**Hand-over after the visit: small servo motor for belt and screw axes**

The customer makes small drive components on its own lines. It wants a 100 W, 200 V AC servo motor with cables to sell to builders of assembly machines, 100,000 a year. It is a middle-priced product: buyers compare prices, but a stopped axis costs them more than the motor. Its press tools drop one part a stroke, and hand work should stay with the leads and plugs.

**Duty.** 0.318 Nm continuous at 3,000 rpm, 1.11 Nm peak, 6,000 rpm top speed. A belt pulls 78 N on the shaft, 20 mm in front of the mounting face, with 54 N of thrust at the same time. Bearings should last 15,000 h at 3,000 rpm. The amplifier controls loads of up to 35 times the rotor's inertia, and the heaviest load is 200 kg mm².

**Fit.** The machine plate has a 30 H7 through bore and two M4 threads, diagonally opposite on a 46 mm circle, for a 40 mm square motor. Pulleys need an 8 h6 shaft projecting 25 mm, with a 3 mm key and an M3 end thread. They turn as close as 5 mm to the mounting face. Behind that face there is room for 95 mm of length, 40 mm above the shaft's axis and 25 mm to each side, loose leads apart. The motor may weigh 550 g with its leads.

**Connections.** Leads of at least 250 mm, leaving toward the shaft end. Power goes to a latching 2 × 2 plug at 4.14 mm pitch, feedback to a six-contact IEEE 1394 plug. The amplifier supplies 5 V and reads a 24-bit position over a serial pair.

**Surroundings.** Air up to 40 °C, on a 200 × 200 × 6 mm aluminium plate; windings no hotter than 130 °C. The body must meet IP67, apart from the shaft opening and plugs. Gearhead oil reaches the shaft opening and must stay out.

## Design

## What the belt and the load ask of the shaft

0.318 Nm at 3,000 rpm is 100 W. The bearings' middles lie 8.5 and 67 mm behind the mounting face, so the belt puts 78 × 87 / 58.5 = 116 N on the front bearing and 38 N on the rear one. Bending peaks in the 7.7 mm undercut at the rear edge of the front bearing: 38 N × 56 mm gives about 47 MPa. Tripled for the notch, that is 141 MPa, below the roughly 250 MPa that C45 steel endures in rotating bending. The load of 200 kg mm² needs a rotor of at least 200 / 35 = 5.7 kg mm².

## A 37 mm core in a 40 mm square

The mounting screws use two corners of the square and the tie screws use the other two. An M4 socket head is 7 mm across, so the frame and front bracket are cut back to a 3.6 mm radius round each mounting screw. With a 37 mm stator core, the frame keeps 0.9 mm of wall at these reliefs and at the tie holes. A 38 mm core would leave 0.4 mm.

Frame and front bracket could be one cast pot, but a 0.9 mm wall over 40 mm of length is hard to fill, and its draft would have to be bored away. I use an extruded 6063 frame, sawn and bored, between two die-cast A380 brackets. At this volume the dies pay, and machining is left to the fits, seats, joint faces and holes. Two M3 × 60 screws tie the three together.

The frame is shrunk 0.06 mm tight onto the core. At 100 °C aluminium has outgrown steel by 11.5e-6 × 37 × 80 = 0.034 mm, so 0.026 mm is left. A key on the core also locks it in the frame.

## Twelve coils wound from outside

A one-piece lamination has to be wound through its bore. A needle's lane 2 mm wide and 4.35 mm deep would take 8.7 of the 15.6 mm² that two coil sides have in a slot. Twelve separate teeth wind easily, but put twelve joints into a bore with only 0.35 mm of air gap. I choose a toothed star, wound from outside and closed by a yoke ring. The price is a 0.35 mm steel bridge between neighbouring teeth, which leaks some magnet flux. Both are stamped from 0.35 mm electrical steel in separate tools, as the press drops one part a stroke.

The core is 40 mm long. One of 30 mm, with 84 turns of 0.236 mm wire, would reach 128 °C at only 0.286 Nm, a tenth too little, as iron and seal take their share of the torque. A third more length with a quarter fewer turns keeps the torque per ampere and the voltage, and makes room for thicker wire.

Each coil has 63 turns of 0.28 mm wire, 0.329 mm over its enamel: 63 × 0.085 = 5.4 of 7.8 mm², or 69 %. Four coils in series make 7.0 ohms a phase. At 0.93 A the copper loses 3 × 0.93² × 7.0 = 18.2 W cold. Epoxy potting carries this heat to the core, which passes it to the frame. Film liners and moulded PBT insulators keep wire from steel, and a ring-shaped board joins the coils without inner wiring.

## A rotor that turns smoothly and is heavy enough

Ten poles on twelve teeth cog every 360 / 60 = 6°. Two rows of magnets, set 3° apart, oppose each other's main cogging. Both sintered cores are the same piece: its poles stand 1.5° off the keyway, and the second core is turned end for end on a common key.

At 6,000 rpm each 1.72 g magnet pulls outward with about 7 N. Adhesive and a glass-fibre band hold it. Cores give about 2.7 kg mm², magnets 3.5, and shaft and small parts 0.8. That is 7.0, enough without heavy brass at the ends, so the two rings that take the balancing putty are aluminium. They weigh 12 g less than brass ones and add 0.2 each. The total is about 7.4 kg mm².

## Holding the shaft still for the encoder

The front bearing is a 608, floating against a 30 N wave washer. The rear one, a 626, is fixed. If the front one were fixed, the code disc would stand 73 mm from the fixed point instead of 14 mm, and would wander more than five times as far as the motor warms.

The 626 carries 38 N from the belt and 54 + 30 = 84 N along the shaft. Its equivalent load is 0.56 × 38 + 1.55 × 84 = 151.5 N. With a 2.34 kN rating, (2,340 / 151.5)³ million turns are about 20,500 h at 3,000 rpm. Two spring leaves hold its outer ring with an estimated 150 to 260 N.

## Reading the angle in 18.5 mm

An encoder with its own bearings needs two of about 4 mm and a coupling of about 6 mm. That would make the motor 106 mm long, over the limit of 95. The glass disc therefore sits on the motor's own shaft, and a reflective sensor reads it across 1 mm. 1,024 lines, each divided into 16,384, make the 24-bit word. The serial driver and the regulator from 5 V to the sensor's 3.3 V aren't on the modelled board yet, and must be chosen and placed.

Centring the tracks within 0.002 mm at the sensor's 8.8 mm radius leaves 0.8 arc minutes of error. A camera does this while the shaft turns in its own bearings, before the disc's adhesive is cured. A steel shield stands between motor and board. Shield, board carrier and board share three unevenly spaced screws, so they go on at one angle only.

## Keeping oil and water out

An 8 × 16 × 4 lip seal sits in the pilot's bore, open toward the oil. At 6,000 rpm the shaft rubs it at 2.5 m/s, so the track there must be induction-hardened and ground, which the shaft's data don't specify yet. Its cover ends 4 mm in front of the mounting face. Beaded rubber gaskets lie under the encoder cover and both cable outlets, a rubber bush closes each entry, and liquid sealant fills the frame's joints.

## Two leads that point forward

The 7 mm power cable leaves its outlet at 30° to the shaft, toward the load. Square to the shaft, it would need a full 90° bend beside the motor to reach the shaft end. The 5 mm encoder cable leaves at 45°.

Soldering wires through the bracket's window would be hand work inside the motor. Instead, an insert in the power outlet plugs into a socket on the connection board as the outlet is screwed down. The earth blade stands 0.7 mm higher than the phase pins, so it makes contact first. The insert stops 0.5 mm short of the socket's floor, so that the outlet rests on its own stops.

Bearings, seal, magnets, code disc, connectors, cables and screws are bought.

## Building it, and opening it again

The star is insulated and wound, closed by the yoke, given its connection board, shrunk into the frame and potted. The finished rotor goes in from behind, followed by the rear bracket, tie screws, rear bearing and leaves. Shield, carrier, hub, disc and encoder board come next. The encoder lead is plugged on by hand while the board is open, and its loop lets the cover come 40 mm off later. Seal, seal cover and key go on once the housing is closed, so the seal can be changed from the front. A new code disc needs centring and phasing again, which is factory work.

## Check against the brief

- **Continuous torque: not shown yet.** At 0.93 A the warm air gap gives an estimated 0.369 Nm, the iron takes 0.016 and the seal 0.032. That leaves 0.321 Nm for the 0.318 Nm asked, a margin smaller than the estimates' likely error. Magnetic field and seal friction must be worked out or measured; a shortfall would need more current, within the winding's 130 °C.
- **Peak torque and top speed: to be tested.** Estimates are 1.13 Nm at 3.1 A, and 155 V generated at 6,000 rpm against the 200 V supply.
- **Shaft loads and bearing life: met by calculation**, 141 MPa at the notch against about 250, and 20,500 h against 15,000. Grease life in a hot motor is to be tested.
- **Load inertia: met**, 35 × 7.4 = 259 kg mm².
- **Winding temperature: to be tested.** At 0.318 Nm the warm copper loses 18.2 × 1.4 = 25.5 W, the iron 5 W and the seal 10 W, or 40.5 W in all. The 30 mm core would lose 44.5 W at its 128 °C, 88 K above the air. In proportion, 88 × 40.5 / 44.5 = 80 K brings this winding to about 120 °C.
- **Machine and pulley fits: met**, with a 30 h7 pilot, two M4 holes on 46 mm, and an 8 h6 shaft 25 mm long with 3 mm key and M3 thread. The seal cover ends at 4 mm, and pulleys start at 5 mm.
- **Room: met**, 92 of 95 mm behind the face, 35.5 of 40 mm above the axis and 22 of 25 mm sideways.
- **Mass: to be weighed.** The estimate is 530 g with leads, only 20 g under the limit; castings and cables must be weighed first.
- **Leads: met**, about 300 mm each for the 250 mm asked, with the named plugs.
- **24-bit position: to be tested**, once the serial driver and the regulator are on the board. The word has 24 bits, but the last ones are noise.
- **IP67 and oil: to be tested.**
- **Press tools: met**, with one part a stroke.
- **Hand work: to be tested**, as assembly isn't timed.
- **Price and volume: not costed.** Parts, tools and line time for 100,000 a year must be priced before release.

The tight places are the 0.9 mm frame walls and the 0.15 mm between the leaves' screw heads and the shield. The shrink fit's stress in those walls has still to be calculated.

design.py (build123d, millimetres) builds the pieces and their assembly, and ends with product, the parts list, where each made piece names the folder of its shop programs. Its other words: bodies: what moves as one, the first standing still; joins: how the copies of a body hold; joints: a tree, each at 0 in the pose drawn; cables: drawn only; order: each copy with the way it comes from, and how far; show: about six seconds of the product at work; stands: false if it is held, hung or bolted down; mounted: what a wall, door or bench holds; in_place: wound, tied or threaded where it sits; yearly: how many are made in a year; spec: the ratings, loads, sizes and flows of such a product; drives: what moves each axis; tools: tool points with their payload. Part 1 of 3:

FILE: design.py
"""AC servo motor, 100 W, 200 V, 40 mm flange, with oil seal, key, optical encoder and two leads.

Pieces on the shaft's axis are built along +Z (toward the encoder) with +Y up; stations are measured from the flange face.
"""
import functools
import math

from build123d import *


# Body
SIZE = 40
HALF = SIZE / 2
CORNER_R = 3
FRAME_AT, REAR_AT, COVER_AT, LENGTH = 14.5, 54, 73.5, 92
FRONT_RELIEF = (3.6, 10)  # radius round the mounting screw, flare of the flanks
REAR_RELIEF = (3, 0)
TIE = (-16.4, 13.3)
TIE_HOLE = 3.2
NOTCH_W, NOTCH_DEPTH = 6.8, 3.8
CAST_DRAFT, CORE_DRAFT, MOULD_DRAFT = 0.75, 3, 1
STOCK, TOP_STOCK, CAST_R = 0.4, 0.6, 0.6  # on the castings' machined faces, on the outlet's seat, and in their corners
LEAD_IN = 0.3
PITCH = {2: 0.4, 2.5: 0.45, 3: 0.5}
WASHER_T, SMALL_WASHER_T = 0.5, 0.3  # ISO 7092
COVER_SPRING_T, SMALL_SPRING_T, TOOTHED_T = 1, 0.5, 0.4  # DIN 7980, DIN 127, DIN 6797

# Mounting face: 30 h7 pilot, two holes for M4 on a 46 circle
FLANGE_T = 5
PILOT_D, PILOT_H = 29.99, 2.5
MOUNT_CIRCLE, MOUNT_HOLE = 46, 4.3
MOUNT = MOUNT_CIRCLE / 2 * math.cos(math.radians(45))
CAP_D, CAP_T, CAP_HOLE = 29.8, 1.5, 8.6
CAP_SCREW_R, CAP_SCREW_HOLE, CAP_SINK, CAP_SCREW_HEAD = 11.7, 2.2, 4.4, 3.8
CAP_TAP, CAP_DRILL = 4.5, 5.2

# Seal and bearings
SEAL_D, SEAL_W, SEAL_AT, SEAL_FLOOR = 16, 4, -1.8, 2.2
SEAL_FIT = 0.2  # on its rubber case, DIN 3760
CAP_SPIGOT_D, CAP_SPIGOT = SEAL_D - 0.06, 0.5
FRONT_BEARING = (8, 12.5, 22, 7)  # 608: bore, inner ring, outside, width
REAR_BEARING = (6, 10.2, 19, 6)
FRONT_BEARING_AT, REAR_BEARING_AT = 5, 64
FRONT_BEARING_END = FRONT_BEARING_AT + FRONT_BEARING[3]
REAR_BEARING_END = REAR_BEARING_AT + REAR_BEARING[3]
FRONT_SEAT_D, REAR_SEAT_D = FRONT_BEARING[2] + 0.01, REAR_BEARING[2] + 0.01  # H7
WAVE_OD, WAVE_ID, WAVE_T, WAVE_H = 21.6, 17.8, 0.3, 1.2
WAVE_AT = FRONT_BEARING_AT - WAVE_H
SHAFT_WAY, REAR_WAY = 12.5, 16.2  # through the brackets
FRONT_BOSS_R, FRONT_ROOM_R, FRONT_ROOM_FLOOR, FRONT_RIB = 13.2, 17.25, 4.5, 2
FRONT_BOSS_END, FRONT_SPIGOT = FRONT_BEARING_END - 0.4, 1.2

# Stator: 12 teeth on a star, wound from outside and closed by a yoke ring
TEETH = 12
SHEET, SHEET_PITCH, SHEETS = 0.35, 0.36, 112  # the pitch includes the varnish; both stacks are built to height, with a sheet more or less
CORE_AT, CORE_L = 16, SHEET_PITCH * SHEETS
CORE_MID, CORE_END = CORE_AT + CORE_L / 2, CORE_AT + CORE_L
CORE_D, STATOR_BORE = 37, 23.2
TOOTH_W, TOOTH_TIP, BRIDGE = 3, 17.1, SHEET  # the bridges short the magnets, so they are as thin as the die allows
SLOT_ANGLE, SLOT_FLOOR, SHOE_GAP, YOKE_FLAT = 180 / TEETH, 12.15, 1.8, 16.5
TOOTH_FIT, TOOTH_PLAY = 0.01, 0.02  # on each tip and beside it; at 150 C the yoke has grown 0.027 and slides on
SHRINK_FIT = 0.06  # 0.026 is left at 100 C
FRAME_BORE, FRAME_LIP_D = CORE_D - SHRINK_FIT, 36.4  # the core stops on the lip
FRAME_TIE_HOLE = 3.4
YOKE_KEY_ANGLE, YOKE_KEY_W, YOKE_KEY_TIP = 120, 1.8, 19.2  # clocks core, frame and rear bracket
YOKE_KEYWAY_W, YOKE_KEYWAY_AT = YOKE_KEY_W + 0.2, 18.9  # to the middle of its round end
LINER_T, LINER_PLAY, LINER_OUT = 0.19, 0.02, 1  # it stands out of the core at both ends
LINER_LEG_END = SLOT_FLOOR + LINER_T + 0.1
INSULATOR_BORE, INSULATOR_WALL, INSULATOR_H, ARM_H = STATOR_BORE + 0.2, 0.8, 3.6, 1.3
INSULATOR_OUT = YOKE_FLAT - 0.05  # the yoke passes over it
COIL_IN, COIL_OUT = INSULATOR_BORE / 2 + INSULATOR_WALL, INSULATOR_OUT - INSULATOR_WALL  # at the coil's ends
TERMINAL_OUT, TERMINAL_W, BOARD_REST_W = 17.3, 6, 1.6
PIN = (16.5, 2)  # out from the axis, and to each side of the tooth
PIN_D, PIN_L, PIN_SUNK, WRAP_D, WRAP_H = 0.6, 3.2, 1.3, 1.1, 0.6
RING_BOARD_OD, RING_BOARD_ID, RING_BOARD_T = 35.3, 24, 1
RING_BOARD_AT = CORE_END + INSULATOR_H + WRAP_H
RING_BOARD_END = RING_BOARD_AT + RING_BOARD_T
PIN_HOLE, PHASE_HOLE, PHASE_PAD_R = 0.9, 0.8, 13.4
POTTING_AT, POTTING_END, POTTING_FRONT_R, POTTING_REAR_R = 12, 62.4, 17.12, 17.8

# Rotor: 10 poles in two rows
SHAFT_OUT, LOAD_OUT = 25, 20
SHAFT_D = 7.995  # 8 h6
KEY_W, KEY_L, KEY_DEPTH, KEY_BACK = 3, 14, 1.8, 0.5  # DIN 6885
KEYWAY_W, KEY_ANGLE = KEY_W - 0.02, 191  # 3 P9
SHAFT_SINK = 3.9
SHAFT_TAP, SHAFT_DRILL = 6, 7.5  # M3
JOURNAL_FIT, TAIL_PLAY = 0.006, 0.01  # k5 and g6
REAR_JOURNAL_END = REAR_BEARING_END - 0.3  # so that the hub clamps the inner ring
COLLAR_D, ROTOR_BORE, ROTOR_FIT = 11.5, 10, 0.03
NECK_D, TAIL_D, TAIL_END, TAIL_TAP, TAIL_DRILL, TAIL_SINK = 8.6, 5, 76.3, 6, 7.2, 3
UNDERCUT_W, UNDERCUT = 1, 0.15
POLES, ROW_OFFSET = 10, 3
ROTOR_CORE_D, ROTOR_RIB = 18, 0.4
ROTOR_CORE_FIT, ROTOR_KEYWAY_R = 0.015, 0.5  # a lighter press than the aluminium rings' on the same seat, since sintered metal stretches little
ROTOR_CORE_BORE = ROTOR_BORE + ROTOR_FIT - ROTOR_CORE_FIT
ROTOR_KEY_L, ROTOR_KEYWAY_W, ROTOR_KEYWAY_TOP, ROTOR_MARK = 25, KEY_W + 0.04, 6.4, 1.6  # DIN 6885
MAGNET_T, MAGNET_EDGE, MAGNET_ARC = 2.1, 1.8, 33
MAGNET_L, MAGNET_PLAY = 20, 0.1  # at each end, so that both rows go in between the rings
ROW_L = MAGNET_L + 2 * MAGNET_PLAY
ROTOR_D = 22.5  # over the band
BALANCE_D, BALANCE_T, BALANCE_HOLE, BALANCE_CIRCLE, BALANCE_HOLES = 22.4, 3.4, 2, 15, 6
COLLAR_END, ROTOR_SEAT_END = CORE_AT - BALANCE_T, CORE_AT + 2 * ROW_L + BALANCE_T

# Rear bracket
REAR_L = COVER_AT - REAR_AT
REAR_PILOT_D, REAR_PILOT_DEPTH = CORE_D + 0.03, 2.9  # locates on the core
REAR_ROOM_R, REAR_ROOM_END = POTTING_REAR_R + 0.25, POTTING_END + 0.4
REAR_BOSS_R, REAR_BOSS_AT, WEB_AT = 11.2, 62.9, 66.5
POCKET_R, POCKET_FLOOR = 16, 68.8
SPIGOT_OD, SPIGOT_ID, SPIGOT_H = 36.3, 34.3, 2
TIE_TAP, COVER_TAP = 10.5, 6.5
CORNER_CORE, CORNER_CORE_D, CORNER_CORE_L = (-14.3, 16.8), 3.2, 9
PLATE_T, PLATES, PLATE_D, PLATE_SCREW_R, PLATE_EAR_R, PLATE_HOLE = 0.8, 2, 22.8, 12.6, 2.6, 2.7
PLATE_WAY_L, PLATE_WAY_W = 20, 17.6
# The bearing stands 0.21 to 0.37 proud within its width's tolerance, and the two leaves hold it with 150 to 260 N against 84 N of thrust and preload
PLATE_AT = REAR_BEARING_END - 0.35
BOSS_R, SPOT_FACE_D, BOSS_SHIFT = 2.5, 5, 0.5
EARTH_R, EARTH_ANGLE, EARTH_BOSS_END = 14.4, 135, 71.2
EARTH_SEAT_AT, EARTH_SEAT_D, EARTH_PAD_D = 66.3, 6, 5.6  # spot faced, and left bare
TAG_T, TAG_R, TAG_TOE, BLADE_W, BLADE_TOP, BLADE_TIP_R = 0.5, 2.6, 16.8, 1.2, 16.3, 0.4  # the earth blade makes before the phase pins

# Encoder
SHIELD_T, SHIELD_HOLE = 0.5, 9.4
HUB_D, HUB_FLANGE_D, HUB_FLANGE_T, HUB_SPIGOT_D, HUB_END = 8.4, 16, 1.5, 7.7, 79.4
HUB_BORE_END, HUB_HOLE = TAIL_END + 0.5, 2.7
DISC_AT, DISC_D, DISC_BORE, DISC_T = 78, 22, 8, 1  # the bore leaves room to centre the tracks
CARRIER_AT, CARRIER_D, CARRIER_WALL, CARRIER_FLOOR, CARRIER_RIM = COVER_AT + SHIELD_T, SPIGOT_ID - 0.2, 1.6, 1.2, 1
BOARD_AT, BOARD_D, BOARD_T, BOARD_HOLE = 81, 32, 1.2, 6
BOARD_SCREW_R, BOARD_SCREW_HOLE, BOARD_TAP, BOARD_DRILL = 13.8, 2.2, 4.2, 5
BOARD_SCREW_ANGLES = (90, 225, 315)  # uneven, so that shield, carrier and board fit one way only
SENSOR, SENSOR_W, SENSOR_H = (0, -8.8), 4, 1
HEADER, HEADER_SIZE, HEADER_PITCH, PLUG_GRIP = (8, 2.5), (7, 5.3, 3.6), 1, 0.06  # middle of its mouth
PLUG_OUT = 2
SIGNALS = {"+5V": "red", "GND": "black", "PS": "light blue", "PS_N": "white", "SHIELD": "grey"}  # the header's pins 1 to 5, and their cores
SERVICE_LOOP_R, SERVICE_LOOP_DROP, SERVICE_LOOP_AT = 8, 2.5, 86.5  # lets the cover come 40 mm off while the lead is plugged

# Encoder cover and elbow
COVER_L, COVER_CORNER_R, COVER_EDGE_R = LENGTH - COVER_AT, 0.6, 0.35
COVER_WALL, COVER_DRAFT = 1.8, 0.6
COVER_NOTCH_W, COVER_NOTCH_DEPTH = 6.4, 4
GASKET_GAP, GASKET_R = 0.9, 21.8
BEAD_W, BEAD_H = 0.9, 0.3  # what is squeezed of each gasket
PAD_H = 2.6
PAD_FOOT = [(-9.9, -1), (-19.9, 5.5), (-17.8, 18.2), (0, 18.2), (5, 13.2), (5, -1)]  # across, back from the joint, where it is cut off
PAD_TOP = [(-9.4, -1), (-18.2, 5.8), (-15.6, 17.8), (-1.4, 17.8), (3.2, 13.2), (3.2, -1)]
ELBOW_AT, ELBOW_ANGLE = (82.3, -6.5), 225
ELBOW_R, ELBOW_AXIS, ELBOW_MOUTH, ELBOW_BACK = 5.2, 4.4, 9.6, -1.8
ELBOW_SCREW, ELBOW_FLANGE = 8, 2.9
ELBOW_EAR_D, ELBOW_EAR_H, ELBOW_SINK_D, GROMMET_NOSE = 6.1, 4.2, 4.5, 2
ELBOW_OUTLINE = [(7, -6.2, 1), (7, 6.2, 1), (0, 11.7, 2.8), (-7.8, 4, 4), (-7.8, -4, 4), (0, -11.7, 2.8)]
ELBOW_ROOM_R, GROMMET_R, GROMMET_FROM, GROMMET_TO = 3.4, 4, 4.2, 8.4
WIRE_WAY_D, WIRE_WAY_AT = 8, -1.8  # the board's plug passes
INSERT_D, INSERT_L, STOP_D = 3, 3, 3.8
GROMMET_SQUEEZE = 0.35  # a fifth of its wall

# Power outlet
OUTLET_AT = (60, -0.4)
OUTLET_X, OUTLET_Y, OUTLET_H = 7.5, 14, 15.5  # half width, half length, height
SKIRT_H, SKIRT_STEP, LEDGE_H, HOOD_Y, SHOULDER_H = 3, 0.3, 8.2, 8.7, 11.5
HOOD_TOP_X, HOOD_TOP_Y, HOOD_R = 4, 6.2, 1.6
PANEL_X, PANEL_W, PANEL_L, PANEL_DEPTH = 0.8, 3.4, 8, 0.2
OUTLET_WALL, OUTLET_CORING = 1.5, (2.2, 10.4)
OUTLET_BROW = 1.2  # more on the front wall, so that the gasket's bead stays behind the frame's joint
OUTLET_SCREW = (1.9, -11.4)
OUTLET_TAP, OUTLET_DRILL = 3.6, 4.2  # blind
GLAND_AT, GLAND_ANGLE = (-8.2, -10, 8.7), 210
COLLAR_R = 6.6
GLAND_THREAD, GLAND_PITCH, GLAND_L, GLAND_BORE = 11, 0.75, 7, 7.4
NUT_GAP, NUT_L, NUT_GRIP_L, NUT_D, NUT_RIB, NUT_RIBS, NUT_AF, NUT_HOLE = 0.2, 11.6, 7.3, 12.7, 0.35, 24, 12.5, 8.7
NUT_WALL, RUN_OUT = 1.4, 1.3
BUSH_SQUEEZE = 0.9  # a fifth of its length
NUT_THREAD_END = GLAND_L + 1
BUSH_D, BUSH_L = GLAND_THREAD - GLAND_PITCH, NUT_GAP + NUT_L - NUT_WALL - GLAND_L
WINDOW_X, WINDOW_W, WINDOW_L, WINDOW_R, WINDOW_DEPTH = 3.1, 5, 13.4, 1.5, 4.4

# Motor socket, on the connection board under the window, and the outlet's insert that reaches down to it
SOCKET_T, SOCKET_WALL, SOCKET_PLAY = 4.2, 0.6, 0.05
SOCKET_FOOT, SOCKET_FLOOR, SOCKET_TOP, SOCKET_PIN_TOP = 11.8, 12.9, 15.7, 15.6  # above the motor's axis
SOCKET_MIDDLE, SOCKET_PITCH, SOCKET_PIN_D, EARTH_POLE = 1.6, 3, 1, -5  # across the outlet
SOCKET_AT = RING_BOARD_END + SOCKET_T / 2
SOCKET_X = SOCKET_AT - OUTLET_AT[0]
NOSE_T, NOSE_W, EARTH_NOSE_W = 3, 8.6, 2.6
NOSE_GAP = 0.5  # the mated insert stays off the socket, so that the outlet seats on its own stops
INSERT_FRONT, INSERT_HEAD_AT, INSERT_TOP = 0.6, 2.5, 10.6
PEG_X, PEG_Y, PEG_D, PEG_L, PEG_FIT = 2.6, 3.1, 1.6, 2.5, 0.08

# Leads
POWER_CABLE_D, ENCODER_CABLE_D = 7, 5
POWER_CORE_D, POWER_CORE_R = 1.8, 1.3  # each core, and how far it lies from the jacket's axis
SLEEVE_AT, SLEEVE_ANGLE, SLEEVE_L, SLEEVE_R = (97, -42), 239, 26.5, 4.2
POWER_PLUG_AT, POWER_PLUG_ANGLE = (43.6, -69.3), -3
PLUG_W, PLUG_L, PLUG_PITCH, TOWER_W, TOWER_L = 9.8, 14.5, 4.14, 3.6, 8.4  # Mini-Universal MATE-N-LOK, 2 x 2
ENCODER_PLUG_AT, ENCODER_PLUG_ANGLE = (26.8, -47.2), 0
HOOD_L, HOOD_W, HOOD_H = 32, 18.6, 11
SHELL_W, SHELL_H, SHELL_L, NOSE_L = 10, 5.2, 6.5, 2.4  # IEEE 1394, six contacts

MOTOR = Plane(origin=(0, 0, HALF), x_dir=(0, 1, 0), z_dir=(1, 0, 0)).location
OUTLET = Pos(*OUTLET_AT, SIZE)
GLAND_IN_OUTLET = Pos(*GLAND_AT) * Rot(0, 0, GLAND_ANGLE) * Rot(0, 90, 0)
GLAND = OUTLET * GLAND_IN_OUTLET
ELBOW = Pos(*ELBOW_AT, SIZE + PAD_H) * Rot(0, 0, ELBOW_ANGLE)
SLEEVE = Pos(*SLEEVE_AT, SLEEVE_R) * Rot(0, 0, SLEEVE_ANGLE) * Rot(0, 90, 0)
POWER_PLUG = Pos(*POWER_PLUG_AT, PLUG_W / 2) * Rot(0, 0, POWER_PLUG_ANGLE)
ENCODER_PLUG = Pos(*ENCODER_PLUG_AT, HOOD_H / 2) * Rot(0, 0, ENCODER_PLUG_ANGLE)
ON_BASE = (Align.CENTER, Align.CENTER, Align.MIN)


def station(z, angle=0):
    """A place on the shaft's axis, z behind the flange face."""
    return MOTOR * Pos(0, 0, z) * Rot(0, 0, angle)


def polar(r, angle):
    return (r * math.cos(math.radians(angle)), r * math.sin(math.radians(angle)))


def both(x, y):
    return [(x, y), (-x, -y)]


def lean(height, angle):
    return height * math.tan(math.radians(angle))


TIES = both(*TIE)
MOUNTS = both(MOUNT, MOUNT)
CAP_SCREWS = both(0, CAP_SCREW_R)
PLATE_SCREWS = both(PLATE_SCREW_R, 0)
BOARD_SCREWS = [polar(BOARD_SCREW_R, a) for a in BOARD_SCREW_ANGLES]
HEADER_PINS = {net: HEADER[0] + HEADER_PITCH * (k - 2) for k, net in enumerate(SIGNALS)}
EARTH = polar(EARTH_R, EARTH_ANGLE)
PEGS = [(PEG_X, y) for y in (-PEG_Y, PEG_Y)]
OUTLET_SCREWS = both(*OUTLET_SCREW)
ELBOW_SCREWS = both(0, ELBOW_SCREW)
TOOTH_ANGLES = [90 + 360 / TEETH * k for k in range(TEETH)]
PINS = [(PIN[0], -PIN[1]), PIN]
SOCKET_POLES = {"E": EARTH_POLE, **{p: SOCKET_MIDDLE + SOCKET_PITCH * (k - 1) for k, p in enumerate("VUW")}}
PHASE_PADS = {p: (x := OUTLET_AT[1] + SOCKET_POLES[p], math.sqrt(PHASE_PAD_R**2 - x**2)) for p in "UVW"}
PLUG_POLES = [(y * PLUG_PITCH / 2, z * PLUG_PITCH / 2) for y in (-1, 1) for z in (1, -1)]  # pins 1 to 4 count row by row: 1 and 2 lie at the latch, 3 beside 1
OUTLET_ON_BRACKET = station(REAR_AT).inverse() * OUTLET
ELBOW_ON_COVER = station(COVER_AT).inverse() * ELBOW


def rounded_corner(before, corner, after):
    """Start, middle and end of the arc that rounds a corner (x, y, radius); a sharp corner (x, y) gives itself."""
    at = Vector(*corner[:2])
    if len(corner) == 2:
        return [at]
    a, b = ((Vector(*p[:2]) - at).normalized() for p in (before, after))
    half, radius = math.acos(a.dot(b)) / 2, corner[2]
    return [at + a * radius / math.tan(half), at + (a + b).normalized() * (radius / math.sin(half) - radius), at + b * radius / math.tan(half)]


def outline(points, plane=Plane.XY):
    """A face through (x, y) or (x, y, corner radius)."""
    if sum(a[0] * b[1] - a[1] * b[0] for a, b in zip(points, [*points[1:], points[0]])) < 0:
        points = points[::-1]
    corners = [rounded_corner(points[k - 2], points[k - 1], p) for k, p in enumerate(points)]
    with BuildSketch(plane) as face:
        with BuildLine():
            for k, corner in enumerate(corners):
                Line(corners[k - 1][-1], corner[0])
                if len(corner) == 3:
                    ThreePointArc(*corner)
        make_face()
    return face.sketch


def half_section(*points):
    """A face through (radius, z), to revolve about Z."""
    return outline(points, Plane.XZ)


def ring_section(bore, outside, length, lead_in=0.0):
    r, big = bore / 2, outside / 2
    if not lead_in:
        return half_section((r, 0), (big, 0), (big, length), (r, length))
    c = lead_in
    return half_section((r, c), (r + c, 0), (big - c, 0), (big, c), (big, length - c), (big - c, length), (r + c, length), (r, length - c))


def tapped_hole(d, tapped, drilled):
    """A blind thread along +Z, with its tap drill and the drill's point."""
    core = (d - PITCH[d]) / 2
    with BuildPart() as hole:
        revolve(half_section((0, 0), (d / 2, 0), (d / 2, tapped), (core, tapped), (core, drilled), (0, drilled + lean(core, 20))), Axis.Z)
    return hole.part


def box_corners(x, y, radius):
    return [(x, y, radius), (-x, y, radius), (-x, -y, radius), (x, -y, radius)]


def body_corners(relief, corner=CORNER_R, half=HALF, top=0.0):
    """The square section, with a relief behind each mounting hole; top: stock on the upper face."""
    radius, flare = relief
    root = MOUNT - radius / sum(polar(1, flare))
    edge = root - lean(half - root, flare)
    side = [(half, edge, 0.8), (root, root, radius), (edge, half, 0.8), (-half, half, corner)]
    return [(x, y + top * (y == half), r) for x, y, r in side] + [(-x, -y, r) for x, y, r in side]


def drafted(face, height, angle):
    """A prism along +Z whose sides lean in."""
    with BuildPart() as prism:
        extrude(face, height, dir=(0, 0, 1))
        draft(prism.faces().sort_by(Axis.Z)[1:-1], Plane.XY.offset(face.center().Z), angle)
    return prism.part


def notch(width, depth, draft):
    """A screw head's pocket from z = 0 along +Z, open toward -X."""
    with BuildPart() as pocket:
        with BuildSketch():
            SlotCenterPoint((-width / 2, 0), (0, 0), width)
        extrude(amount=depth, taper=draft)
    return pocket.part


def cone(radius, length, draft):
    """A drafted pin or boss that narrows from z = 0 along +Z."""
    with BuildPart() as pin:
        Cone(radius, radius - lean(length, draft), length, align=ON_BASE)
    return pin.part


# ---------------------------------------------------------------- housing


def cast_boss(radius, length):
    """A drafted boss with a fillet at its foot, z = 0."""
    with BuildPart() as boss:
        revolve(half_section((0, -1), (radius + 1, -1), (radius + 1, 0), (radius, 0, CAST_R), (radius - lean(length, CORE_DRAFT), length), (0, length)), Axis.Z)
    return boss.part


def front_flange():
    return drafted(outline(box_corners(HALF, HALF, CORNER_R), Plane.XY.offset(-STOCK)), FLANGE_T + STOCK, CAST_DRAFT)


@functools.cache
def front_casting():
    """Parted at the flange face."""
    face, back, tip = -STOCK, FRAME_AT + STOCK, FRAME_AT + FRONT_SPIGOT + STOCK
    nose, pilot, boss = -PILOT_H - STOCK, PILOT_D / 2 + STOCK, FRONT_BOSS_END
    seal, way, seat = SEAL_D / 2 - STOCK, SHAFT_WAY / 2 - STOCK, FRONT_SEAT_D / 2 - STOCK
    groove = boss - FRONT_ROOM_FLOOR
    with BuildPart() as coring:
        revolve(half_section((FRONT_BOSS_R, boss), (FRONT_BOSS_R + lean(groove, CORE_DRAFT), FRONT_ROOM_FLOOR, 1),
                             (FRONT_ROOM_R - lean(groove, CORE_DRAFT), FRONT_ROOM_FLOOR, 1), (FRONT_ROOM_R, boss)), Axis.Z)
        with BuildSketch(Plane.XY.offset(FRONT_ROOM_FLOOR)):
            with PolarLocations(CAP_SCREW_R + 3, 4):
                Rectangle(10, FRONT_RIB + 2 * lean(groove, CORE_DRAFT))
        extrude(amount=groove - 1, taper=CORE_DRAFT, mode=Mode.SUBTRACT)  # ribs
    with BuildPart() as casting:
        add(front_flange())
        add(drafted(outline(body_corners(FRONT_RELIEF), Plane.XY.offset(face)), back - face, CAST_DRAFT))
        revolve(half_section((0, nose), (pilot, nose), (pilot + 0.15, face, CAST_R), (pilot + 1, face), (pilot + 1, 0), (0, 0)), Axis.Z)
        revolve(half_section((0, back), (FRAME_LIP_D / 2 + STOCK + 0.08, back), (FRAME_LIP_D / 2 + STOCK, tip), (0, tip)), Axis.Z)
        revolve(half_section((0, nose), (seal, nose), (seal - 0.3, SEAL_FLOOR - STOCK, CAST_R), (way - 0.15, SEAL_FLOOR - STOCK), (way, WAVE_AT + STOCK),
                             (seat - 0.35, WAVE_AT + STOCK, CAST_R), (seat, boss), (FRONT_ROOM_R, boss), (FRONT_ROOM_R + 0.2, tip), (0, tip)), Axis.Z, mode=Mode.SUBTRACT)
        add(coring.part, mode=Mode.SUBTRACT)
        with Locations(*[Pos(x, y, face) * Rot(0, 0, 180 * (x > 0)) for x, y in TIES]):
            add(notch(NOTCH_W + 0.2, NOTCH_DEPTH - face, CORE_DRAFT), mode=Mode.SUBTRACT)
    return casting.part


def make_front_bracket():
    seal, way, seat, c = SEAL_D / 2, SHAFT_WAY / 2, FRONT_SEAT_D / 2, LEAD_IN
    pilot, spigot, tip = PILOT_D / 2, FRAME_LIP_D / 2 - 0.01, FRAME_AT + FRONT_SPIGOT
    with BuildPart() as bracket:
        add(front_casting())
        revolve(half_section((seal + c, -PILOT_H), (pilot - c, -PILOT_H), (pilot, c - PILOT_H), (pilot, 0), (SIZE, 0), (SIZE, FRAME_AT), (spigot, FRAME_AT),
                             (spigot, tip - c), (spigot - c, tip), (seat + c, tip), (seat + c, FRONT_BOSS_END), (seat, FRONT_BOSS_END - c), (seat, WAVE_AT), (way, WAVE_AT),
                             (way, SEAL_FLOOR), (seal, SEAL_FLOOR), (seal, c - PILOT_H)), Axis.Z, mode=Mode.INTERSECT)  # turned faces
        with Locations(*MOUNTS):
            Cylinder(MOUNT_HOLE / 2, FLANGE_T, align=ON_BASE, mode=Mode.SUBTRACT)
        with Locations(*TIES):
            Cylinder(TIE_HOLE / 2, FRAME_AT, align=ON_BASE, mode=Mode.SUBTRACT)
        with Locations(*[(x, y, -PILOT_H) for x, y in CAP_SCREWS]):
            add(tapped_hole(2, CAP_TAP, CAP_DRILL), mode=Mode.SUBTRACT)
    return bracket.part


def yoke_keyway():
    with BuildSketch() as keyway:
        with PolarLocations(YOKE_KEYWAY_AT - 1, 1, YOKE_KEY_ANGLE):
            SlotCenterToCenter(2, YOKE_KEYWAY_W)
    return keyway.sketch


def make_frame():
    length, bore, lip, stop, c = REAR_AT - FRAME_AT, FRAME_BORE / 2, FRAME_LIP_D / 2, CORE_AT - FRAME_AT, LEAD_IN
    with BuildPart() as frame:
        extrude(outline(body_corners(FRONT_RELIEF)), length)
        revolve(half_section((0, 0), (lip + c, 0), (lip, c), (lip, stop), (bore, stop), (bore, length - c), (bore + c, length), (0, length)), Axis.Z, mode=Mode.SUBTRACT)
        extrude(yoke_keyway(), length, mode=Mode.SUBTRACT)
        with Locations(*TIES):
            Cylinder(FRAME_TIE_HOLE / 2, length, align=ON_BASE, mode=Mode.SUBTRACT)
    return frame.part


@functools.cache
def rear_casting():
    """Parted at the face toward the frame."""
    face, back, tip = -STOCK, REAR_L + STOCK, REAR_L + SPIGOT_H + STOCK
    boss, web, floor, shoulder = (z - REAR_AT for z in (REAR_BOSS_AT, WEB_AT, POCKET_FLOOR, REAR_BEARING_AT))
    way, seat = REAR_WAY / 2 - STOCK, REAR_SEAT_D / 2 - STOCK
    with BuildPart() as casting:
        add(drafted(outline(body_corners(REAR_RELIEF, top=TOP_STOCK), Plane.XY.offset(face)), back - face, CAST_DRAFT))
        revolve(half_section((SPIGOT_ID / 2 - STOCK - 0.1, back), (SPIGOT_OD / 2 + STOCK + 0.1, back), (SPIGOT_OD / 2 + STOCK, tip), (SPIGOT_ID / 2 - STOCK, tip)), Axis.Z)
        revolve(half_section((0, face), (REAR_ROOM_R - 0.2, face), (REAR_ROOM_R - 0.55, web, 1), (REAR_BOSS_R + 0.2, web, 0.8), (REAR_BOSS_R, boss),
                             (way - 0.1, boss), (way, shoulder + STOCK), (seat - 0.3, shoulder + STOCK), (seat, floor), (POCKET_R - 0.3, floor, 1), (POCKET_R, back), (0, back)),
                Axis.Z, mode=Mode.SUBTRACT)
        with Locations(*[Pos(x, y, web + 0.5) * Rot(180, 0, 0) for x, y in PLATE_SCREWS]):
            add(cone(BOSS_R + 0.3, web + 0.5 - boss, CORE_DRAFT))
        with Locations(*[(x, y, floor) for x, y in PLATE_SCREWS]):
            add(cast_boss(SPOT_FACE_D / 2 - 0.1, PLATE_AT + STOCK - POCKET_FLOOR))
        with Locations(*[Rot(0, 0, a) * Pos(BOARD_SCREW_R + BOSS_SHIFT, 0, floor) for a in BOARD_SCREW_ANGLES]):
            add(cast_boss(BOSS_R + 0.2, back - floor))
        with Locations((*EARTH, floor)):
            add(cast_boss(BOSS_R, EARTH_BOSS_END - POCKET_FLOOR))
        with Locations(Pos(*EARTH, web) * Rot(180, 0, 0)):
            add(cone(EARTH_PAD_D / 2, WEB_AT - EARTH_SEAT_AT + STOCK, CORE_DRAFT))
        with Locations(*[Pos(x, y, back) * Rot(180, 0, 0) for x, y in both(*CORNER_CORE)]):
            add(cone(CORNER_CORE_D / 2, CORNER_CORE_L, CORE_DRAFT), mode=Mode.SUBTRACT)  # cores the heavy corners
    return casting.part


def make_rear_bracket():
    floor, shoulder, room, tip = POCKET_FLOOR - REAR_AT, REAR_BEARING_AT - REAR_AT, REAR_ROOM_END - REAR_AT, REAR_L + SPIGOT_H
    pilot, way, seat, c = REAR_PILOT_D / 2, REAR_WAY / 2, REAR_SEAT_D / 2, LEAD_IN
    with BuildPart() as bracket:
        add(rear_casting())
        revolve(half_section((pilot + c, 0), (SIZE, 0), (SIZE, REAR_L), (SPIGOT_OD / 2, REAR_L), (SPIGOT_OD / 2, tip - c), (SPIGOT_OD / 2 - c, tip), (SPIGOT_ID / 2 + c, tip),
                             (SPIGOT_ID / 2, tip - c), (SPIGOT_ID / 2, REAR_L), (seat + c, REAR_L), (seat + c, floor), (seat, floor - c), (seat, shoulder), (way, shoulder),
                             (way, room), (REAR_ROOM_R, room), (REAR_ROOM_R, REAR_PILOT_DEPTH), (pilot, REAR_PILOT_DEPTH), (pilot, c)), Axis.Z, mode=Mode.INTERSECT)  # turned faces
        split(bisect_by=Plane.XZ.offset(-HALF))  # the outlet's seat
        with Locations(*[(x, y, PLATE_AT - REAR_AT) for x, y in PLATE_SCREWS]):
            Cylinder(SPOT_FACE_D / 2, 2 * STOCK, align=ON_BASE, mode=Mode.SUBTRACT)  # the plate's seats
        with Locations(EARTH):
            Cylinder(EARTH_SEAT_D / 2, EARTH_SEAT_AT - REAR_AT, align=ON_BASE, mode=Mode.SUBTRACT)  # the earth's seat
        extrude(yoke_keyway(), REAR_PILOT_DEPTH, mode=Mode.SUBTRACT)
        with Locations(*TIES):
            Cylinder((3 - PITCH[3]) / 2, REAR_L, align=ON_BASE, mode=Mode.SUBTRACT)
            Cylinder(1.5, TIE_TAP, align=ON_BASE, mode=Mode.SUBTRACT)
        with Locations(*[(x, y, REAR_L - COVER_TAP) for x, y in TIES]):
            Cylinder(1.5, COVER_TAP, align=ON_BASE, mode=Mode.SUBTRACT)
        with Locations(*PLATE_SCREWS, EARTH):
            Cylinder(1.25, REAR_L, align=ON_BASE, mode=Mode.SUBTRACT)
        with Locations(*[Pos(x, y, REAR_L) * Rot(180, 0, 0) for x, y in BOARD_SCREWS]):
            add(tapped_hole(2, BOARD_TAP, BOARD_DRILL), mode=Mode.SUBTRACT)
        with Locations(*[OUTLET_ON_BRACKET * Pos(x, y) * Rot(180, 0, 0) for x, y in OUTLET_SCREWS]):
            add(tapped_hole(2, OUTLET_TAP, OUTLET_DRILL), mode=Mode.SUBTRACT)
        with BuildSketch(Plane(OUTLET_ON_BRACKET * Pos(WINDOW_X, 0))):
            RectangleRounded(WINDOW_W, WINDOW_L, WINDOW_R)
        extrude(amount=-WINDOW_DEPTH, mode=Mode.SUBTRACT)
    return bracket.part


def make_seal_cover():
    rim, hole, spigot, c = CAP_D / 2, CAP_HOLE / 2, CAP_SPIGOT_D / 2, LEAD_IN
    with BuildPart() as cover:
        revolve(half_section((hole, 0), (rim - c, 0), (rim, c), (rim, CAP_T), (spigot, CAP_T), (spigot, CAP_T + CAP_SPIGOT - 0.2),
                             (spigot - 0.2, CAP_T + CAP_SPIGOT), (hole, CAP_T + CAP_SPIGOT)), Axis.Z)
        with Locations(*[Pos(x, y) * Rot(180, 0, 0) for x, y in CAP_SCREWS]):
            CounterSinkHole(CAP_SCREW_HOLE / 2, CAP_SINK / 2, CAP_T, 90)
    return cover.part


def plate_corners():
    """The clamp plate: a lozenge round the bearing and its two screws."""
    slope = math.asin((PLATE_D / 2 - PLATE_EAR_R) / PLATE_SCREW_R)
    far, high = PLATE_D / 2 / math.sin(slope), PLATE_D / 2 / math.cos(slope)
    return [(far, 0, PLATE_EAR_R), (0, high, PLATE_D / 2), (-far, 0, PLATE_EAR_R), (0, -high, PLATE_D / 2)]


def make_clamp_plate():
    """One leaf of a spring, drawn flat: the oblong hole lets it touch the outer ring only in the middle of its arms."""
    with BuildPart() as plate:
        with BuildSketch():
            add(outline(plate_corners()))
            SlotOverall(PLATE_WAY_L, PLATE_WAY_W, mode=Mode.SUBTRACT)
        extrude(amount=PLATE_T)
        with Locations(*PLATE_SCREWS):
            Hole(PLATE_HOLE / 2)
    return plate.part


# ---------------------------------------------------------------- stator


def round_the_teeth(points):
    """The (out, across, ...) points of one tooth, repeated all round."""
    return [(u * c - v * s, u * s + v * c, *rest) for c, s in (polar(1, a) for a in TOOTH_ANGLES) for u, v, *rest in points]


def turned(point, angle):
    (u, v, *rest), (c, s) = point, polar(1, angle)
    return (u * c - v * s, u * s + v * c, *rest)


def on_floor(floor, across):
    """Where a line beside the tooth meets a line across the slot, as (out, across) of the tooth."""
    c, s = polar(1, SLOT_ANGLE)
    return ((floor - across * s) / c, across)


def slot_half(out, gap):
    """How far from the tooth's middle a point lies that keeps this gap from the slot's middle."""
    return lean(out, SLOT_ANGLE) - gap / math.cos(math.radians(SLOT_ANGLE))


def star_corners():
    side = [(TOOTH_TIP, TOOTH_W / 2), on_floor(SLOT_FLOOR, TOOTH_W / 2), turned((SLOT_FLOOR, -SHOE_GAP / 2), SLOT_ANGLE)]
    return round_the_teeth([*[(u, -v) for u, v in side[::-1]], *side, polar(STATOR_BORE / 2 + BRIDGE, SLOT_ANGLE)])


def yoke_corners():
    """The yoke's bore: a flat behind each coil, with a notch that keys the tooth."""
    half, flat, tip = TOOTH_W / 2 + TOOTH_PLAY, YOKE_FLAT, TOOTH_TIP - TOOTH_FIT
    return round_the_teeth([(flat, -half), (tip, -half), (tip, half), (flat, half), (flat, slot_half(flat, 0))])


def yoke_key_corners():
    half, root = YOKE_KEY_W / 2, math.sqrt(CORE_D**2 - YOKE_KEY_W**2) / 2
    return [turned(p, YOKE_KEY_ANGLE) for p in ((root, -half), (YOKE_KEY_TIP, -half, 0.3), (YOKE_KEY_TIP, half, 0.3), (root, half))]


def make_star_lamination():
    with BuildPart() as star:
        extrude(outline(star_corners()), SHEET)
        Hole(STATOR_BORE / 2)
    return star.part


def make_yoke_lamination():
    with BuildPart() as yoke:
        Cylinder(CORE_D / 2, SHEET, align=ON_BASE)
        extrude(outline(yoke_key_corners()), SHEET)
        extrude(outline(yoke_corners()), SHEET, mode=Mode.SUBTRACT)
    return yoke.part


def liner_corners(depth):
    """Half a liner, so deep in its thickness, as (out, across) of the tooth: the root, both ends of the flap, and the end of the leg between the coils."""
    gap, radius = LINER_PLAY + depth, 2 * LINER_T - depth
    side, flap = TOOTH_W / 2 + gap, YOKE_FLAT - gap
    return [(*on_floor(SLOT_FLOOR + depth, side), radius), (flap, side, radius), (flap, slot_half(flap, gap), radius), turned((LINER_LEG_END, -gap), SLOT_ANGLE)]


LINER_L = CORE_L + 2 * LINER_OUT


def make_slot_liner():
    """In a slot along +X; the origin lies on the motor's axis. Each flap wraps its coil, against the yoke and then against the neighbouring coil."""
    half = [turned(p, -SLOT_ANGLE) for p in (*liner_corners(0), *liner_corners(LINER_T)[::-1])]
    with BuildPart() as liner:
        extrude(outline(half + [(x, -y, *r) for x, y, *r in half[::-1]]), LINER_L)
    return liner.part


def tooth_section(out, half_width, half_length, radius):
    return outline(box_corners(half_width, half_length, radius), Plane.YZ.offset(out))


def coil_half(out):
    return slot_half(out, LINER_PLAY + LINER_T)


def insulator_body(out):
    """An arm on each tooth's end, between the liners, with a ring inside the coils and a wall outside each; z = 0 is the core's face."""
    with BuildPart() as body:
        with BuildSketch(Plane.XY.offset(LINER_OUT)):
            RegularPolygon(COIL_IN, TEETH, major_radius=False, rotation=SLOT_ANGLE)
            with PolarLocations((COIL_OUT + INSULATOR_OUT) / 2, TEETH):
                Rectangle(INSULATOR_WALL, 2 * coil_half(COIL_OUT))
        extrude(amount=INSULATOR_H - LINER_OUT)
        arm = outline([(-TOOTH_W / 2, 0), (TOOTH_W / 2, 0), (TOOTH_W / 2, ARM_H, 0.25), (-TOOTH_W / 2, ARM_H, 0.25)], Plane.YZ.offset(STATOR_BORE / 2 - 0.5))
        with PolarLocations(0, TEETH):
            add(extrude(arm, out - STATOR_BORE / 2 + 0.5, dir=(1, 0, 0), mode=Mode.PRIVATE))
        Hole(INSULATOR_BORE / 2)
    return body.part


def make_front_insulator():
    with BuildPart() as insulator:
        add(insulator_body(INSULATOR_OUT))
    return insulator.part


def rear_insulator_body():
    with BuildPart() as body:
        add(insulator_body(TERMINAL_OUT))
        for wide, top in ((TERMINAL_W, INSULATOR_H), (BOARD_REST_W, INSULATOR_H + WRAP_H)):
            with BuildSketch(Plane.XY.offset(LINER_OUT)):
                with PolarLocations((COIL_OUT + TERMINAL_OUT) / 2, TEETH):
                    Rectangle(TERMINAL_OUT - COIL_OUT, wide)
            extrude(amount=top - LINER_OUT)
    return body.part


def make_rear_insulator():
    with BuildPart() as insulator:
        add(rear_insulator_body())
        with Locations(*[(x, y, INSULATOR_H - PIN_SUNK) for x, y in round_the_teeth(PINS)]):
            Cylinder(PIN_D / 2, PIN_SUNK, align=ON_BASE, mode=Mode.SUBTRACT)
    return insulator.part


def coil_ends():
    """Both ends of a coil, beyond the liners, as solid blocks."""
    end = CORE_L / 2 + INSULATOR_H
    with BuildPart() as ends:
        loft([tooth_section(out, coil_half(out), end, 2.2) for out in (COIL_IN, COIL_OUT)])
        Box(SIZE, SIZE, LINER_L, mode=Mode.SUBTRACT)
        for u, v in PINS:  # each end of the wire climbs the wall and is wrapped round its pin
            with Locations((COIL_OUT - 0.15, v, end - 0.6)):
                Box(0.3, 0.3, 0.9, align=ON_BASE)
            with Locations(((COIL_OUT + u) / 2, v, end)):
                Box(u - COIL_OUT, 0.3, 0.3, align=ON_BASE)
            with Locations((u, v, end)):
                Cylinder(WRAP_D / 2, WRAP_H, align=ON_BASE)
    return ends.part


def make_coil():
    """On a tooth along +X; the origin lies on the motor's axis, in the middle of the core. The turns fill 69 % of each side's 7.8 mm2; laid closely, about 70 would go in."""
    # The room that the turns fill, with both ends of the wire
    side = [*liner_corners(LINER_T)[:3], turned((SLOT_FLOOR + LINER_T, -LINER_PLAY - LINER_T), SLOT_ANGLE)]
    with BuildPart() as coil:
        for hand in (1, -1):
            extrude(outline([(u, hand * v, *r) for u, v, *r in side]), LINER_L / 2, both=True)
        add(coil_ends())
        extrude(tooth_section(0, side[0][1], CORE_L / 2 + ARM_H, 0.25), TOOTH_TIP, dir=(1, 0, 0), mode=Mode.SUBTRACT)
        with Locations(*[(u, v, CORE_L / 2 + INSULATOR_H) for u, v in PINS]):
            Cylinder(PIN_D / 2, WRAP_H, align=ON_BASE, mode=Mode.SUBTRACT)
    return coil.part


def make_terminal_pin():
    with BuildPart() as pin:
        Cylinder(PIN_D / 2, PIN_L, align=ON_BASE)
    return pin.part


def make_connection_board():
    with BuildPart() as board:
        with BuildSketch():
            Circle(RING_BOARD_OD / 2)
            Circle(RING_BOARD_ID / 2, mode=Mode.SUBTRACT)
            with Locations(*round_the_teeth(PINS)):
                Circle(PIN_HOLE / 2, mode=Mode.SUBTRACT)
            with Locations(*PHASE_PADS.values()):
                Circle(PHASE_HOLE / 2, mode=Mode.SUBTRACT)
        extrude(amount=RING_BOARD_T)
    return board.part


def make_potting():
    """Fills the slots, covers the coil ends and the board, and holds the socket's foot; the origin is the middle of the core."""
    # The resin soaks the coils and fills every gap; in the slots only the corner behind the liners is drawn
    front, rear, half, bore = POTTING_AT - CORE_MID, POTTING_END - CORE_MID, CORE_L / 2, INSULATOR_BORE / 2
    board, corner = RING_BOARD_END - CORE_MID, YOKE_FLAT / math.cos(math.radians(SLOT_ANGLE))
    with BuildPart() as potting:
        revolve(half_section((bore, front), (POTTING_FRONT_R - 0.12, front), (POTTING_FRONT_R, -half), (bore, -half)), Axis.Z)
        revolve(half_section((bore, half), (POTTING_REAR_R, half), (POTTING_REAR_R, rear), (bore, rear)), Axis.Z)
        with BuildSketch():
            RegularPolygon(YOKE_FLAT, TEETH, major_radius=False, rotation=SLOT_ANGLE)
        extrude(amount=LINER_L / 2, both=True, mode=Mode.SUBTRACT)
        with BuildSketch():
            with PolarLocations(0, TEETH, SLOT_ANGLE):
                Polygon((corner - 0.35, 0), (corner - lean(0.2, SLOT_ANGLE), -0.2), (corner, 0), (corner - lean(0.2, SLOT_ANGLE), 0.2), align=None)
        extrude(amount=LINER_L / 2, both=True)
        add([Pos(0, 0, -half) * Rot(180, 0, 0) * make_front_insulator(), Pos(0, 0, half) * rear_insulator_body()], mode=Mode.SUBTRACT)
        with PolarLocations(0, TEETH):
            add(coil_ends(), mode=Mode.SUBTRACT)
        with Locations(*[(x, y, half + INSULATOR_H - PIN_SUNK) for x, y in round_the_teeth(PINS)]):
            Cylinder(PIN_D / 2, PIN_L, align=ON_BASE, mode=Mode.SUBTRACT)
        with BuildSketch(Plane.XY.offset(board)):
            Circle(RING_BOARD_OD / 2)
            Circle(RING_BOARD_ID / 2, mode=Mode.SUBTRACT)
        extrude(amount=-RING_BOARD_T, mode=Mode.SUBTRACT)
        with Locations((0, 0, board)):
            add(socket_body(), mode=Mode.SUBTRACT)
        with Locations((OUTLET_AT[1], SOCKET_FOOT, board + (SOCKET_T - NOSE_T) / 2 - SOCKET_PLAY)):
            Box(WINDOW_L, HALF, SOCKET_T, align=(Align.CENTER, Align.MIN, Align.MIN), mode=Mode.SUBTRACT)  # the insert's way
    return potting.part


# ---------------------------------------------------------------- rotor

# Each step of the shaft: diameter, from, to
SHAFT_STEPS = [(SHAFT_D, -SHAFT_OUT, FRONT_BEARING_AT - 1), (FRONT_BEARING[0] + JOURNAL_FIT, FRONT_BEARING_AT - 1, FRONT_BEARING_END), (COLLAR_D, FRONT_BEARING_END, COLLAR_END),
               (ROTOR_BORE + ROTOR_FIT, COLLAR_END, ROTOR_SEAT_END + LEAD_IN), (NECK_D, ROTOR_SEAT_END + LEAD_IN, REAR_BEARING_AT),
               (REAR_BEARING[0] + JOURNAL_FIT, REAR_BEARING_AT, REAR_JOURNAL_END), (TAIL_D - TAIL_PLAY, REAR_JOURNAL_END, TAIL_END)]
UNDERCUTS = [(FRONT_BEARING[0], FRONT_BEARING_END - UNDERCUT_W), (ROTOR_BORE, COLLAR_END), (REAR_BEARING[0], REAR_BEARING_AT)]
SHAFT_CHAMFER = 0.5
KEYWAY_END, ROTOR_KEYWAY_L = KEY_BACK + KEY_L - SHAFT_OUT, ROTOR_KEY_L + 0.2

def make_shaft():
    """The origin lies in the flange face, and the keyway toward +X."""
    with BuildPart() as shaft:
        revolve(half_section((0, -SHAFT_OUT), *[(d / 2, z) for d, *ends in SHAFT_STEPS for z in ends], (0, TAIL_END)), Axis.Z)
        for (d, _, end), size in [((SHAFT_D, 0, -SHAFT_OUT), SHAFT_CHAMFER), *[(SHAFT_STEPS[k], LEAD_IN) for k in (3, 5, 6)]]:
            chamfer([e for e in shaft.edges().filter_by(GeomType.CIRCLE) if abs(e.radius - d / 2) < 1e-4 and abs(e.center().Z - end) < 1e-4], size)
        for d, z in UNDERCUTS:
            revolve(half_section((d / 2 - UNDERCUT, z), (d, z), (d, z + UNDERCUT_W), (d / 2 - UNDERCUT, z + UNDERCUT_W)), Axis.Z, mode=Mode.SUBTRACT)
        for place, d, tapped, drilled, sink in ((Pos(0, 0, -SHAFT_OUT), 3, SHAFT_TAP, SHAFT_DRILL, SHAFT_SINK), (Pos(0, 0, TAIL_END) * Rot(180, 0, 0), 2.5, TAIL_TAP, TAIL_DRILL, TAIL_SINK)):
            with Locations(place):
                add(tapped_hole(d, tapped, drilled), mode=Mode.SUBTRACT)
                Cone(sink / 2, 0, lean(sink / 2, 60), align=ON_BASE, mode=Mode.SUBTRACT)  # centre
        with BuildSketch(Plane.YZ.offset(FRONT_BEARING[0] / 2 - KEY_DEPTH)):
            with Locations((0, KEYWAY_END - KEY_L)):
                SlotCenterToCenter(2 * KEY_L, KEYWAY_W, rotation=90)
        extrude(amount=KEY_W, mode=Mode.SUBTRACT)
        with BuildSketch(Plane.YZ.offset(ROTOR_BORE / 2 - KEY_DEPTH)):
            with Locations((0, CORE_AT + ROW_L)):
                SlotOverall(ROTOR_KEYWAY_L, KEYWAY_W, rotation=90)
        extrude(amount=KEY_W, mode=Mode.SUBTRACT)
    return shaft.part


def make_key():
    with BuildPart() as key:
        Box(KEY_W, KEY_W, KEY_L, align=(Align.MIN, Align.CENTER, Align.MIN))
        chamfer(key.edges(), 0.2)
    return key.part


def make_rotor_key():
    with BuildPart() as key:
        with BuildSketch(Plane.YZ):
            SlotOverall(ROTOR_KEY_L, KEY_W, rotation=90)
        extrude(amount=KEY_W)
        chamfer(key.faces().filter_by(Axis.X).edges(), 0.2)
    return key.part


def rotor_core_face():
    with BuildSketch() as face:
        Circle(ROTOR_CORE_D / 2)
        with PolarLocations(ROTOR_CORE_D / 2, POLES, 180 / POLES - ROW_OFFSET / 2):
            Rectangle(2 * ROTOR_RIB, ROTOR_RIB)  # ribs space the magnets
    return face.sketch


def rotor_keyway():
    half = ROTOR_KEYWAY_W / 2
    return outline([(0, -half), (ROTOR_KEYWAY_TOP, -half, ROTOR_KEYWAY_R), (ROTOR_KEYWAY_TOP, half, ROTOR_KEYWAY_R), (0, half)])


def make_rotor_core():
    """The poles stand half the rows' offset from the keyway, so two cores with their marked faces together give the whole offset."""
    bore, c = ROTOR_CORE_BORE / 2, LEAD_IN
    with BuildPart() as core:
        extrude(rotor_core_face(), ROW_L)
        revolve(half_section((0, 0), (bore + c, 0), (bore, c), (bore, ROW_L - c), (bore + c, ROW_L), (0, ROW_L)), Axis.Z, mode=Mode.SUBTRACT)
        extrude(rotor_keyway(), ROW_L, mode=Mode.SUBTRACT)
        with Locations(Pos(-(ROTOR_BORE + ROTOR_CORE_D) / 4, 0, ROW_L) * Rot(180, 0, 0)):
            add(cone(ROTOR_MARK / 2, c, 45), mode=Mode.SUBTRACT)
    return core.part


def make_magnet():
    r, half = ROTOR_CORE_D / 2, MAGNET_ARC / 2
    with BuildPart() as magnet:
        with BuildSketch():
            with BuildLine():
                ThreePointArc(polar(r, -half), (r, 0), polar(r, half))
                ThreePointArc(polar(r + MAGNET_EDGE, -half), (r + MAGNET_T, 0), polar(r + MAGNET_EDGE, half))
                for side in (-half, half):
                    Line(polar(r, side), polar(r + MAGNET_EDGE, side))
            make_face()
        extrude(amount=MAGNET_L, dir=(0, 0, 1))
    return magnet.part


def make_magnet_band():
    with BuildPart() as band:
        revolve(ring_section(ROTOR_CORE_D + 2 * MAGNET_T, ROTOR_D, 2 * ROW_L), Axis.Z)
    return band.part


def make_balance_ring():
    with BuildPart() as ring:
        revolve(ring_section(ROTOR_BORE, BALANCE_D, BALANCE_T, LEAD_IN), Axis.Z)
        with PolarLocations(BALANCE_CIRCLE / 2, BALANCE_HOLES):
            Hole(BALANCE_HOLE / 2)  # for balancing putty
    return ring.part


def make_inner_ring(bore, ring, outside, width):
    with BuildPart() as inner:
        revolve(ring_section(bore, ring, width, 0.2), Axis.Z)
    return inner.part


def make_outer_ring(bore, ring, outside, width):
    # One solid for the ring, its balls, cage and shields
    r, big, c = ring / 2 + 0.2, outside / 2, LEAD_IN
    with BuildPart() as outer:
        revolve(half_section((r, 0), (big - c, 0), (big, c), (big, width - c), (big - c, width), (r, width)), Axis.Z)
    return outer.part


def make_wave_washer():
    wave = (WAVE_H - WAVE_T) / 2
    rims = [Edge.make_spline([(*polar(d / 2, a), wave + wave * math.cos(math.radians(3 * a))) for a in range(0, 360, 10)], periodic=True) for d in (WAVE_ID, WAVE_OD)]
    with BuildPart() as washer:
        extrude(Face.make_surface_from_curves(*rims), amount=WAVE_T, dir=(0, 0, 1))
    return washer.part


def make_lip_seal():
    """Its open side, toward +Z, faces the oil."""
    r, h, w = FRONT_BEARING[0] / 2, (SEAL_D + SEAL_FIT - FRONT_BEARING[0]) / 2, SEAL_W
    case = [(0.93, 0), (1, 0.1), (1, 0.9), (0.93, 1), (0.76, 1), (0.72, 0.95), (0.72, 0.28)]
    lip = [(0.3, 0.28), (0.25, 0.42), (0.3, 0.56), (0.3, 0.76), (0.36, 0.8), (0.36, 0.88), (0.3, 0.95), (0.23, 0.95), (0, 0.72), (0.205, 0.28), (0.22, 0)]
    with BuildPart() as seal:
        revolve(half_section(*[(r + a * h, b * w) for a, b in case], *[(r + a * w, b * w) for a, b in lip]), Axis.Z)
        with Locations((0, 0, 0.66 * w)):
            Torus(r + 0.34 * w, 0.07 * w)  # garter spring
    return seal.part


# ---------------------------------------------------------------- encoder


def make_shield():
    with BuildPart() as shield:
        revolve(ring_section(SHIELD_HOLE, CARRIER_D, SHIELD_T), Axis.Z)
        with Locations(*BOARD_SCREWS):
            Hole(BOARD_SCREW_HOLE / 2)
    return shield.part


def hub_profile():
    """(radius, z) of the outside, from the bearing to the screw's head."""
    disc, end, c = DISC_AT - REAR_BEARING_END, HUB_END - REAR_BEARING_END, LEAD_IN
    return [(HUB_D / 2 - c, 0), (HUB_D / 2, c), (HUB_D / 2, disc - HUB_FLANGE_T), (HUB_FLANGE_D / 2, disc - HUB_FLANGE_T), (HUB_FLANGE_D / 2, disc),
            (HUB_SPIGOT_D / 2, disc), (HUB_SPIGOT_D / 2, end - c), (HUB_SPIGOT_D / 2 - c, end)]


def make_encoder_hub():
    end, floor, c = HUB_END - REAR_BEARING_END, HUB_BORE_END - REAR_BEARING_END, LEAD_IN
    with BuildPart() as hub:
        revolve(half_section(*hub_profile(), (HUB_HOLE / 2, end), (HUB_HOLE / 2, floor), (TAIL_D / 2, floor), (TAIL_D / 2, c), (TAIL_D / 2 + c, 0)), Axis.Z)
    return hub.part


def make_code_disc():
    with BuildPart() as disc:
        revolve(ring_section(DISC_BORE, DISC_D, DISC_T), Axis.Z)
    return disc.part


def make_board_carrier():
    seat, rim, room = BOARD_AT - CARRIER_AT, BOARD_D / 2 + 0.05, CARRIER_D / 2 - CARRIER_WALL
    top = seat + CARRIER_RIM
    with BuildPart() as carrier:
        revolve(half_section((SHIELD_HOLE / 2, 0), (CARRIER_D / 2, 0), (CARRIER_D / 2 - lean(top, COVER_DRAFT), top), (rim + 0.03, top), (rim, seat), (room, seat),
                             (room - lean(seat, MOULD_DRAFT), CARRIER_FLOOR, 0.6), (SHIELD_HOLE / 2 + 0.03, CARRIER_FLOOR)), Axis.Z)
        with Locations(*BOARD_SCREWS):
            add(cone(BOSS_R - 0.3, seat, MOULD_DRAFT))
            add(cone(BOARD_SCREW_HOLE / 2 + lean(seat, COVER_DRAFT), seat, COVER_DRAFT), mode=Mode.SUBTRACT)
    return carrier.part


def make_encoder_board():
    with BuildPart() as board:
        revolve(ring_section(BOARD_HOLE, BOARD_D, BOARD_T), Axis.Z)
        with Locations(*BOARD_SCREWS):
            Hole(BOARD_SCREW_HOLE / 2)
    return board.part


def make_optical_sensor():
    with BuildPart() as sensor:
        Box(SENSOR_W, SENSOR_W, SENSOR_H, align=ON_BASE)
        Box(SENSOR_W - 1, SENSOR_W - 1, 0.2, align=ON_BASE, mode=Mode.SUBTRACT)  # window over the LED and its receivers
    return sensor.part


def make_board_header():
    """Pico-Clasp, side entry; the mouth looks along -Y, and pin 1 lies toward -X."""
    wide, deep, high = HEADER_SIZE
    with BuildPart() as header:
        Box(wide, deep, high, align=(Align.CENTER, Align.MIN, Align.MIN))
        with Locations((0, 0, high / 2)):
            Box(wide - 1, deep - 1.5, high - 1, align=(Align.CENTER, Align.MIN, Align.CENTER), mode=Mode.SUBTRACT)
    return header.part


def make_board_plug():
    wide, deep, high = HEADER_SIZE
    with BuildPart() as plug:
        with Locations((0, 0, high / 2)):
            Box(wide - 1 + PLUG_GRIP, deep - 1.5, high - 1, align=(Align.CENTER, Align.MIN, Align.CENTER))
            chamfer(plug.faces().sort_by(Axis.Y)[-1].edges(), LEAD_IN)
            Box(wide - 1 + PLUG_GRIP, PLUG_OUT, high - 0.4, align=(Align.CENTER, Align.MAX, Align.CENTER))
    return plug.part


def cover_mouth(grown=0.0):
    with BuildSketch() as eight:
        RegularPolygon(HALF - COVER_WALL + grown, 8, major_radius=False, rotation=22.5)
        fillet(eight.vertices(), 3 + grown)
    return eight.sketch


def cover_room():
    with BuildPart() as room:
        extrude(cover_mouth(), COVER_L - COVER_WALL, taper=COVER_DRAFT)
        with Locations(*[Pos(x, y, COVER_L) * Rot(180, 0, 0) for x, y in TIES]):
            add(cone(COVER_NOTCH_W / 2 + 1.6, COVER_NOTCH_DEPTH + 1.5, MOULD_DRAFT), mode=Mode.SUBTRACT)  # wall behind the notches
    return room.part


def cover_body():
    return drafted(outline(body_corners(REAR_RELIEF, COVER_CORNER_R)), COVER_L, COVER_DRAFT)


def gasket_room():
    """Between the cover's corners, which stand on the bracket."""
    with BuildPart() as room:
        add(cover_body())
        Cylinder(GASKET_R + 0.1, GASKET_GAP, align=ON_BASE, mode=Mode.INTERSECT)
    return room.part


def pad_holes():
    """The wires' way and the inserts' seats."""
    with BuildPart() as holes:
        with Locations(ELBOW_ON_COVER * Pos(WIRE_WAY_AT, 0) * Rot(180, 0, 0)):
            add(cone(WIRE_WAY_D / 2, PAD_H + 4.5, MOULD_DRAFT))
        with Locations(*[ELBOW_ON_COVER * Pos(x, y) * Rot(180, 0, 0) for x, y in ELBOW_SCREWS]):
            Cylinder(INSERT_D / 2, INSERT_L, align=ON_BASE)
            Cylinder(1.1, INSERT_L + 0.6, align=ON_BASE)
    return holes.part
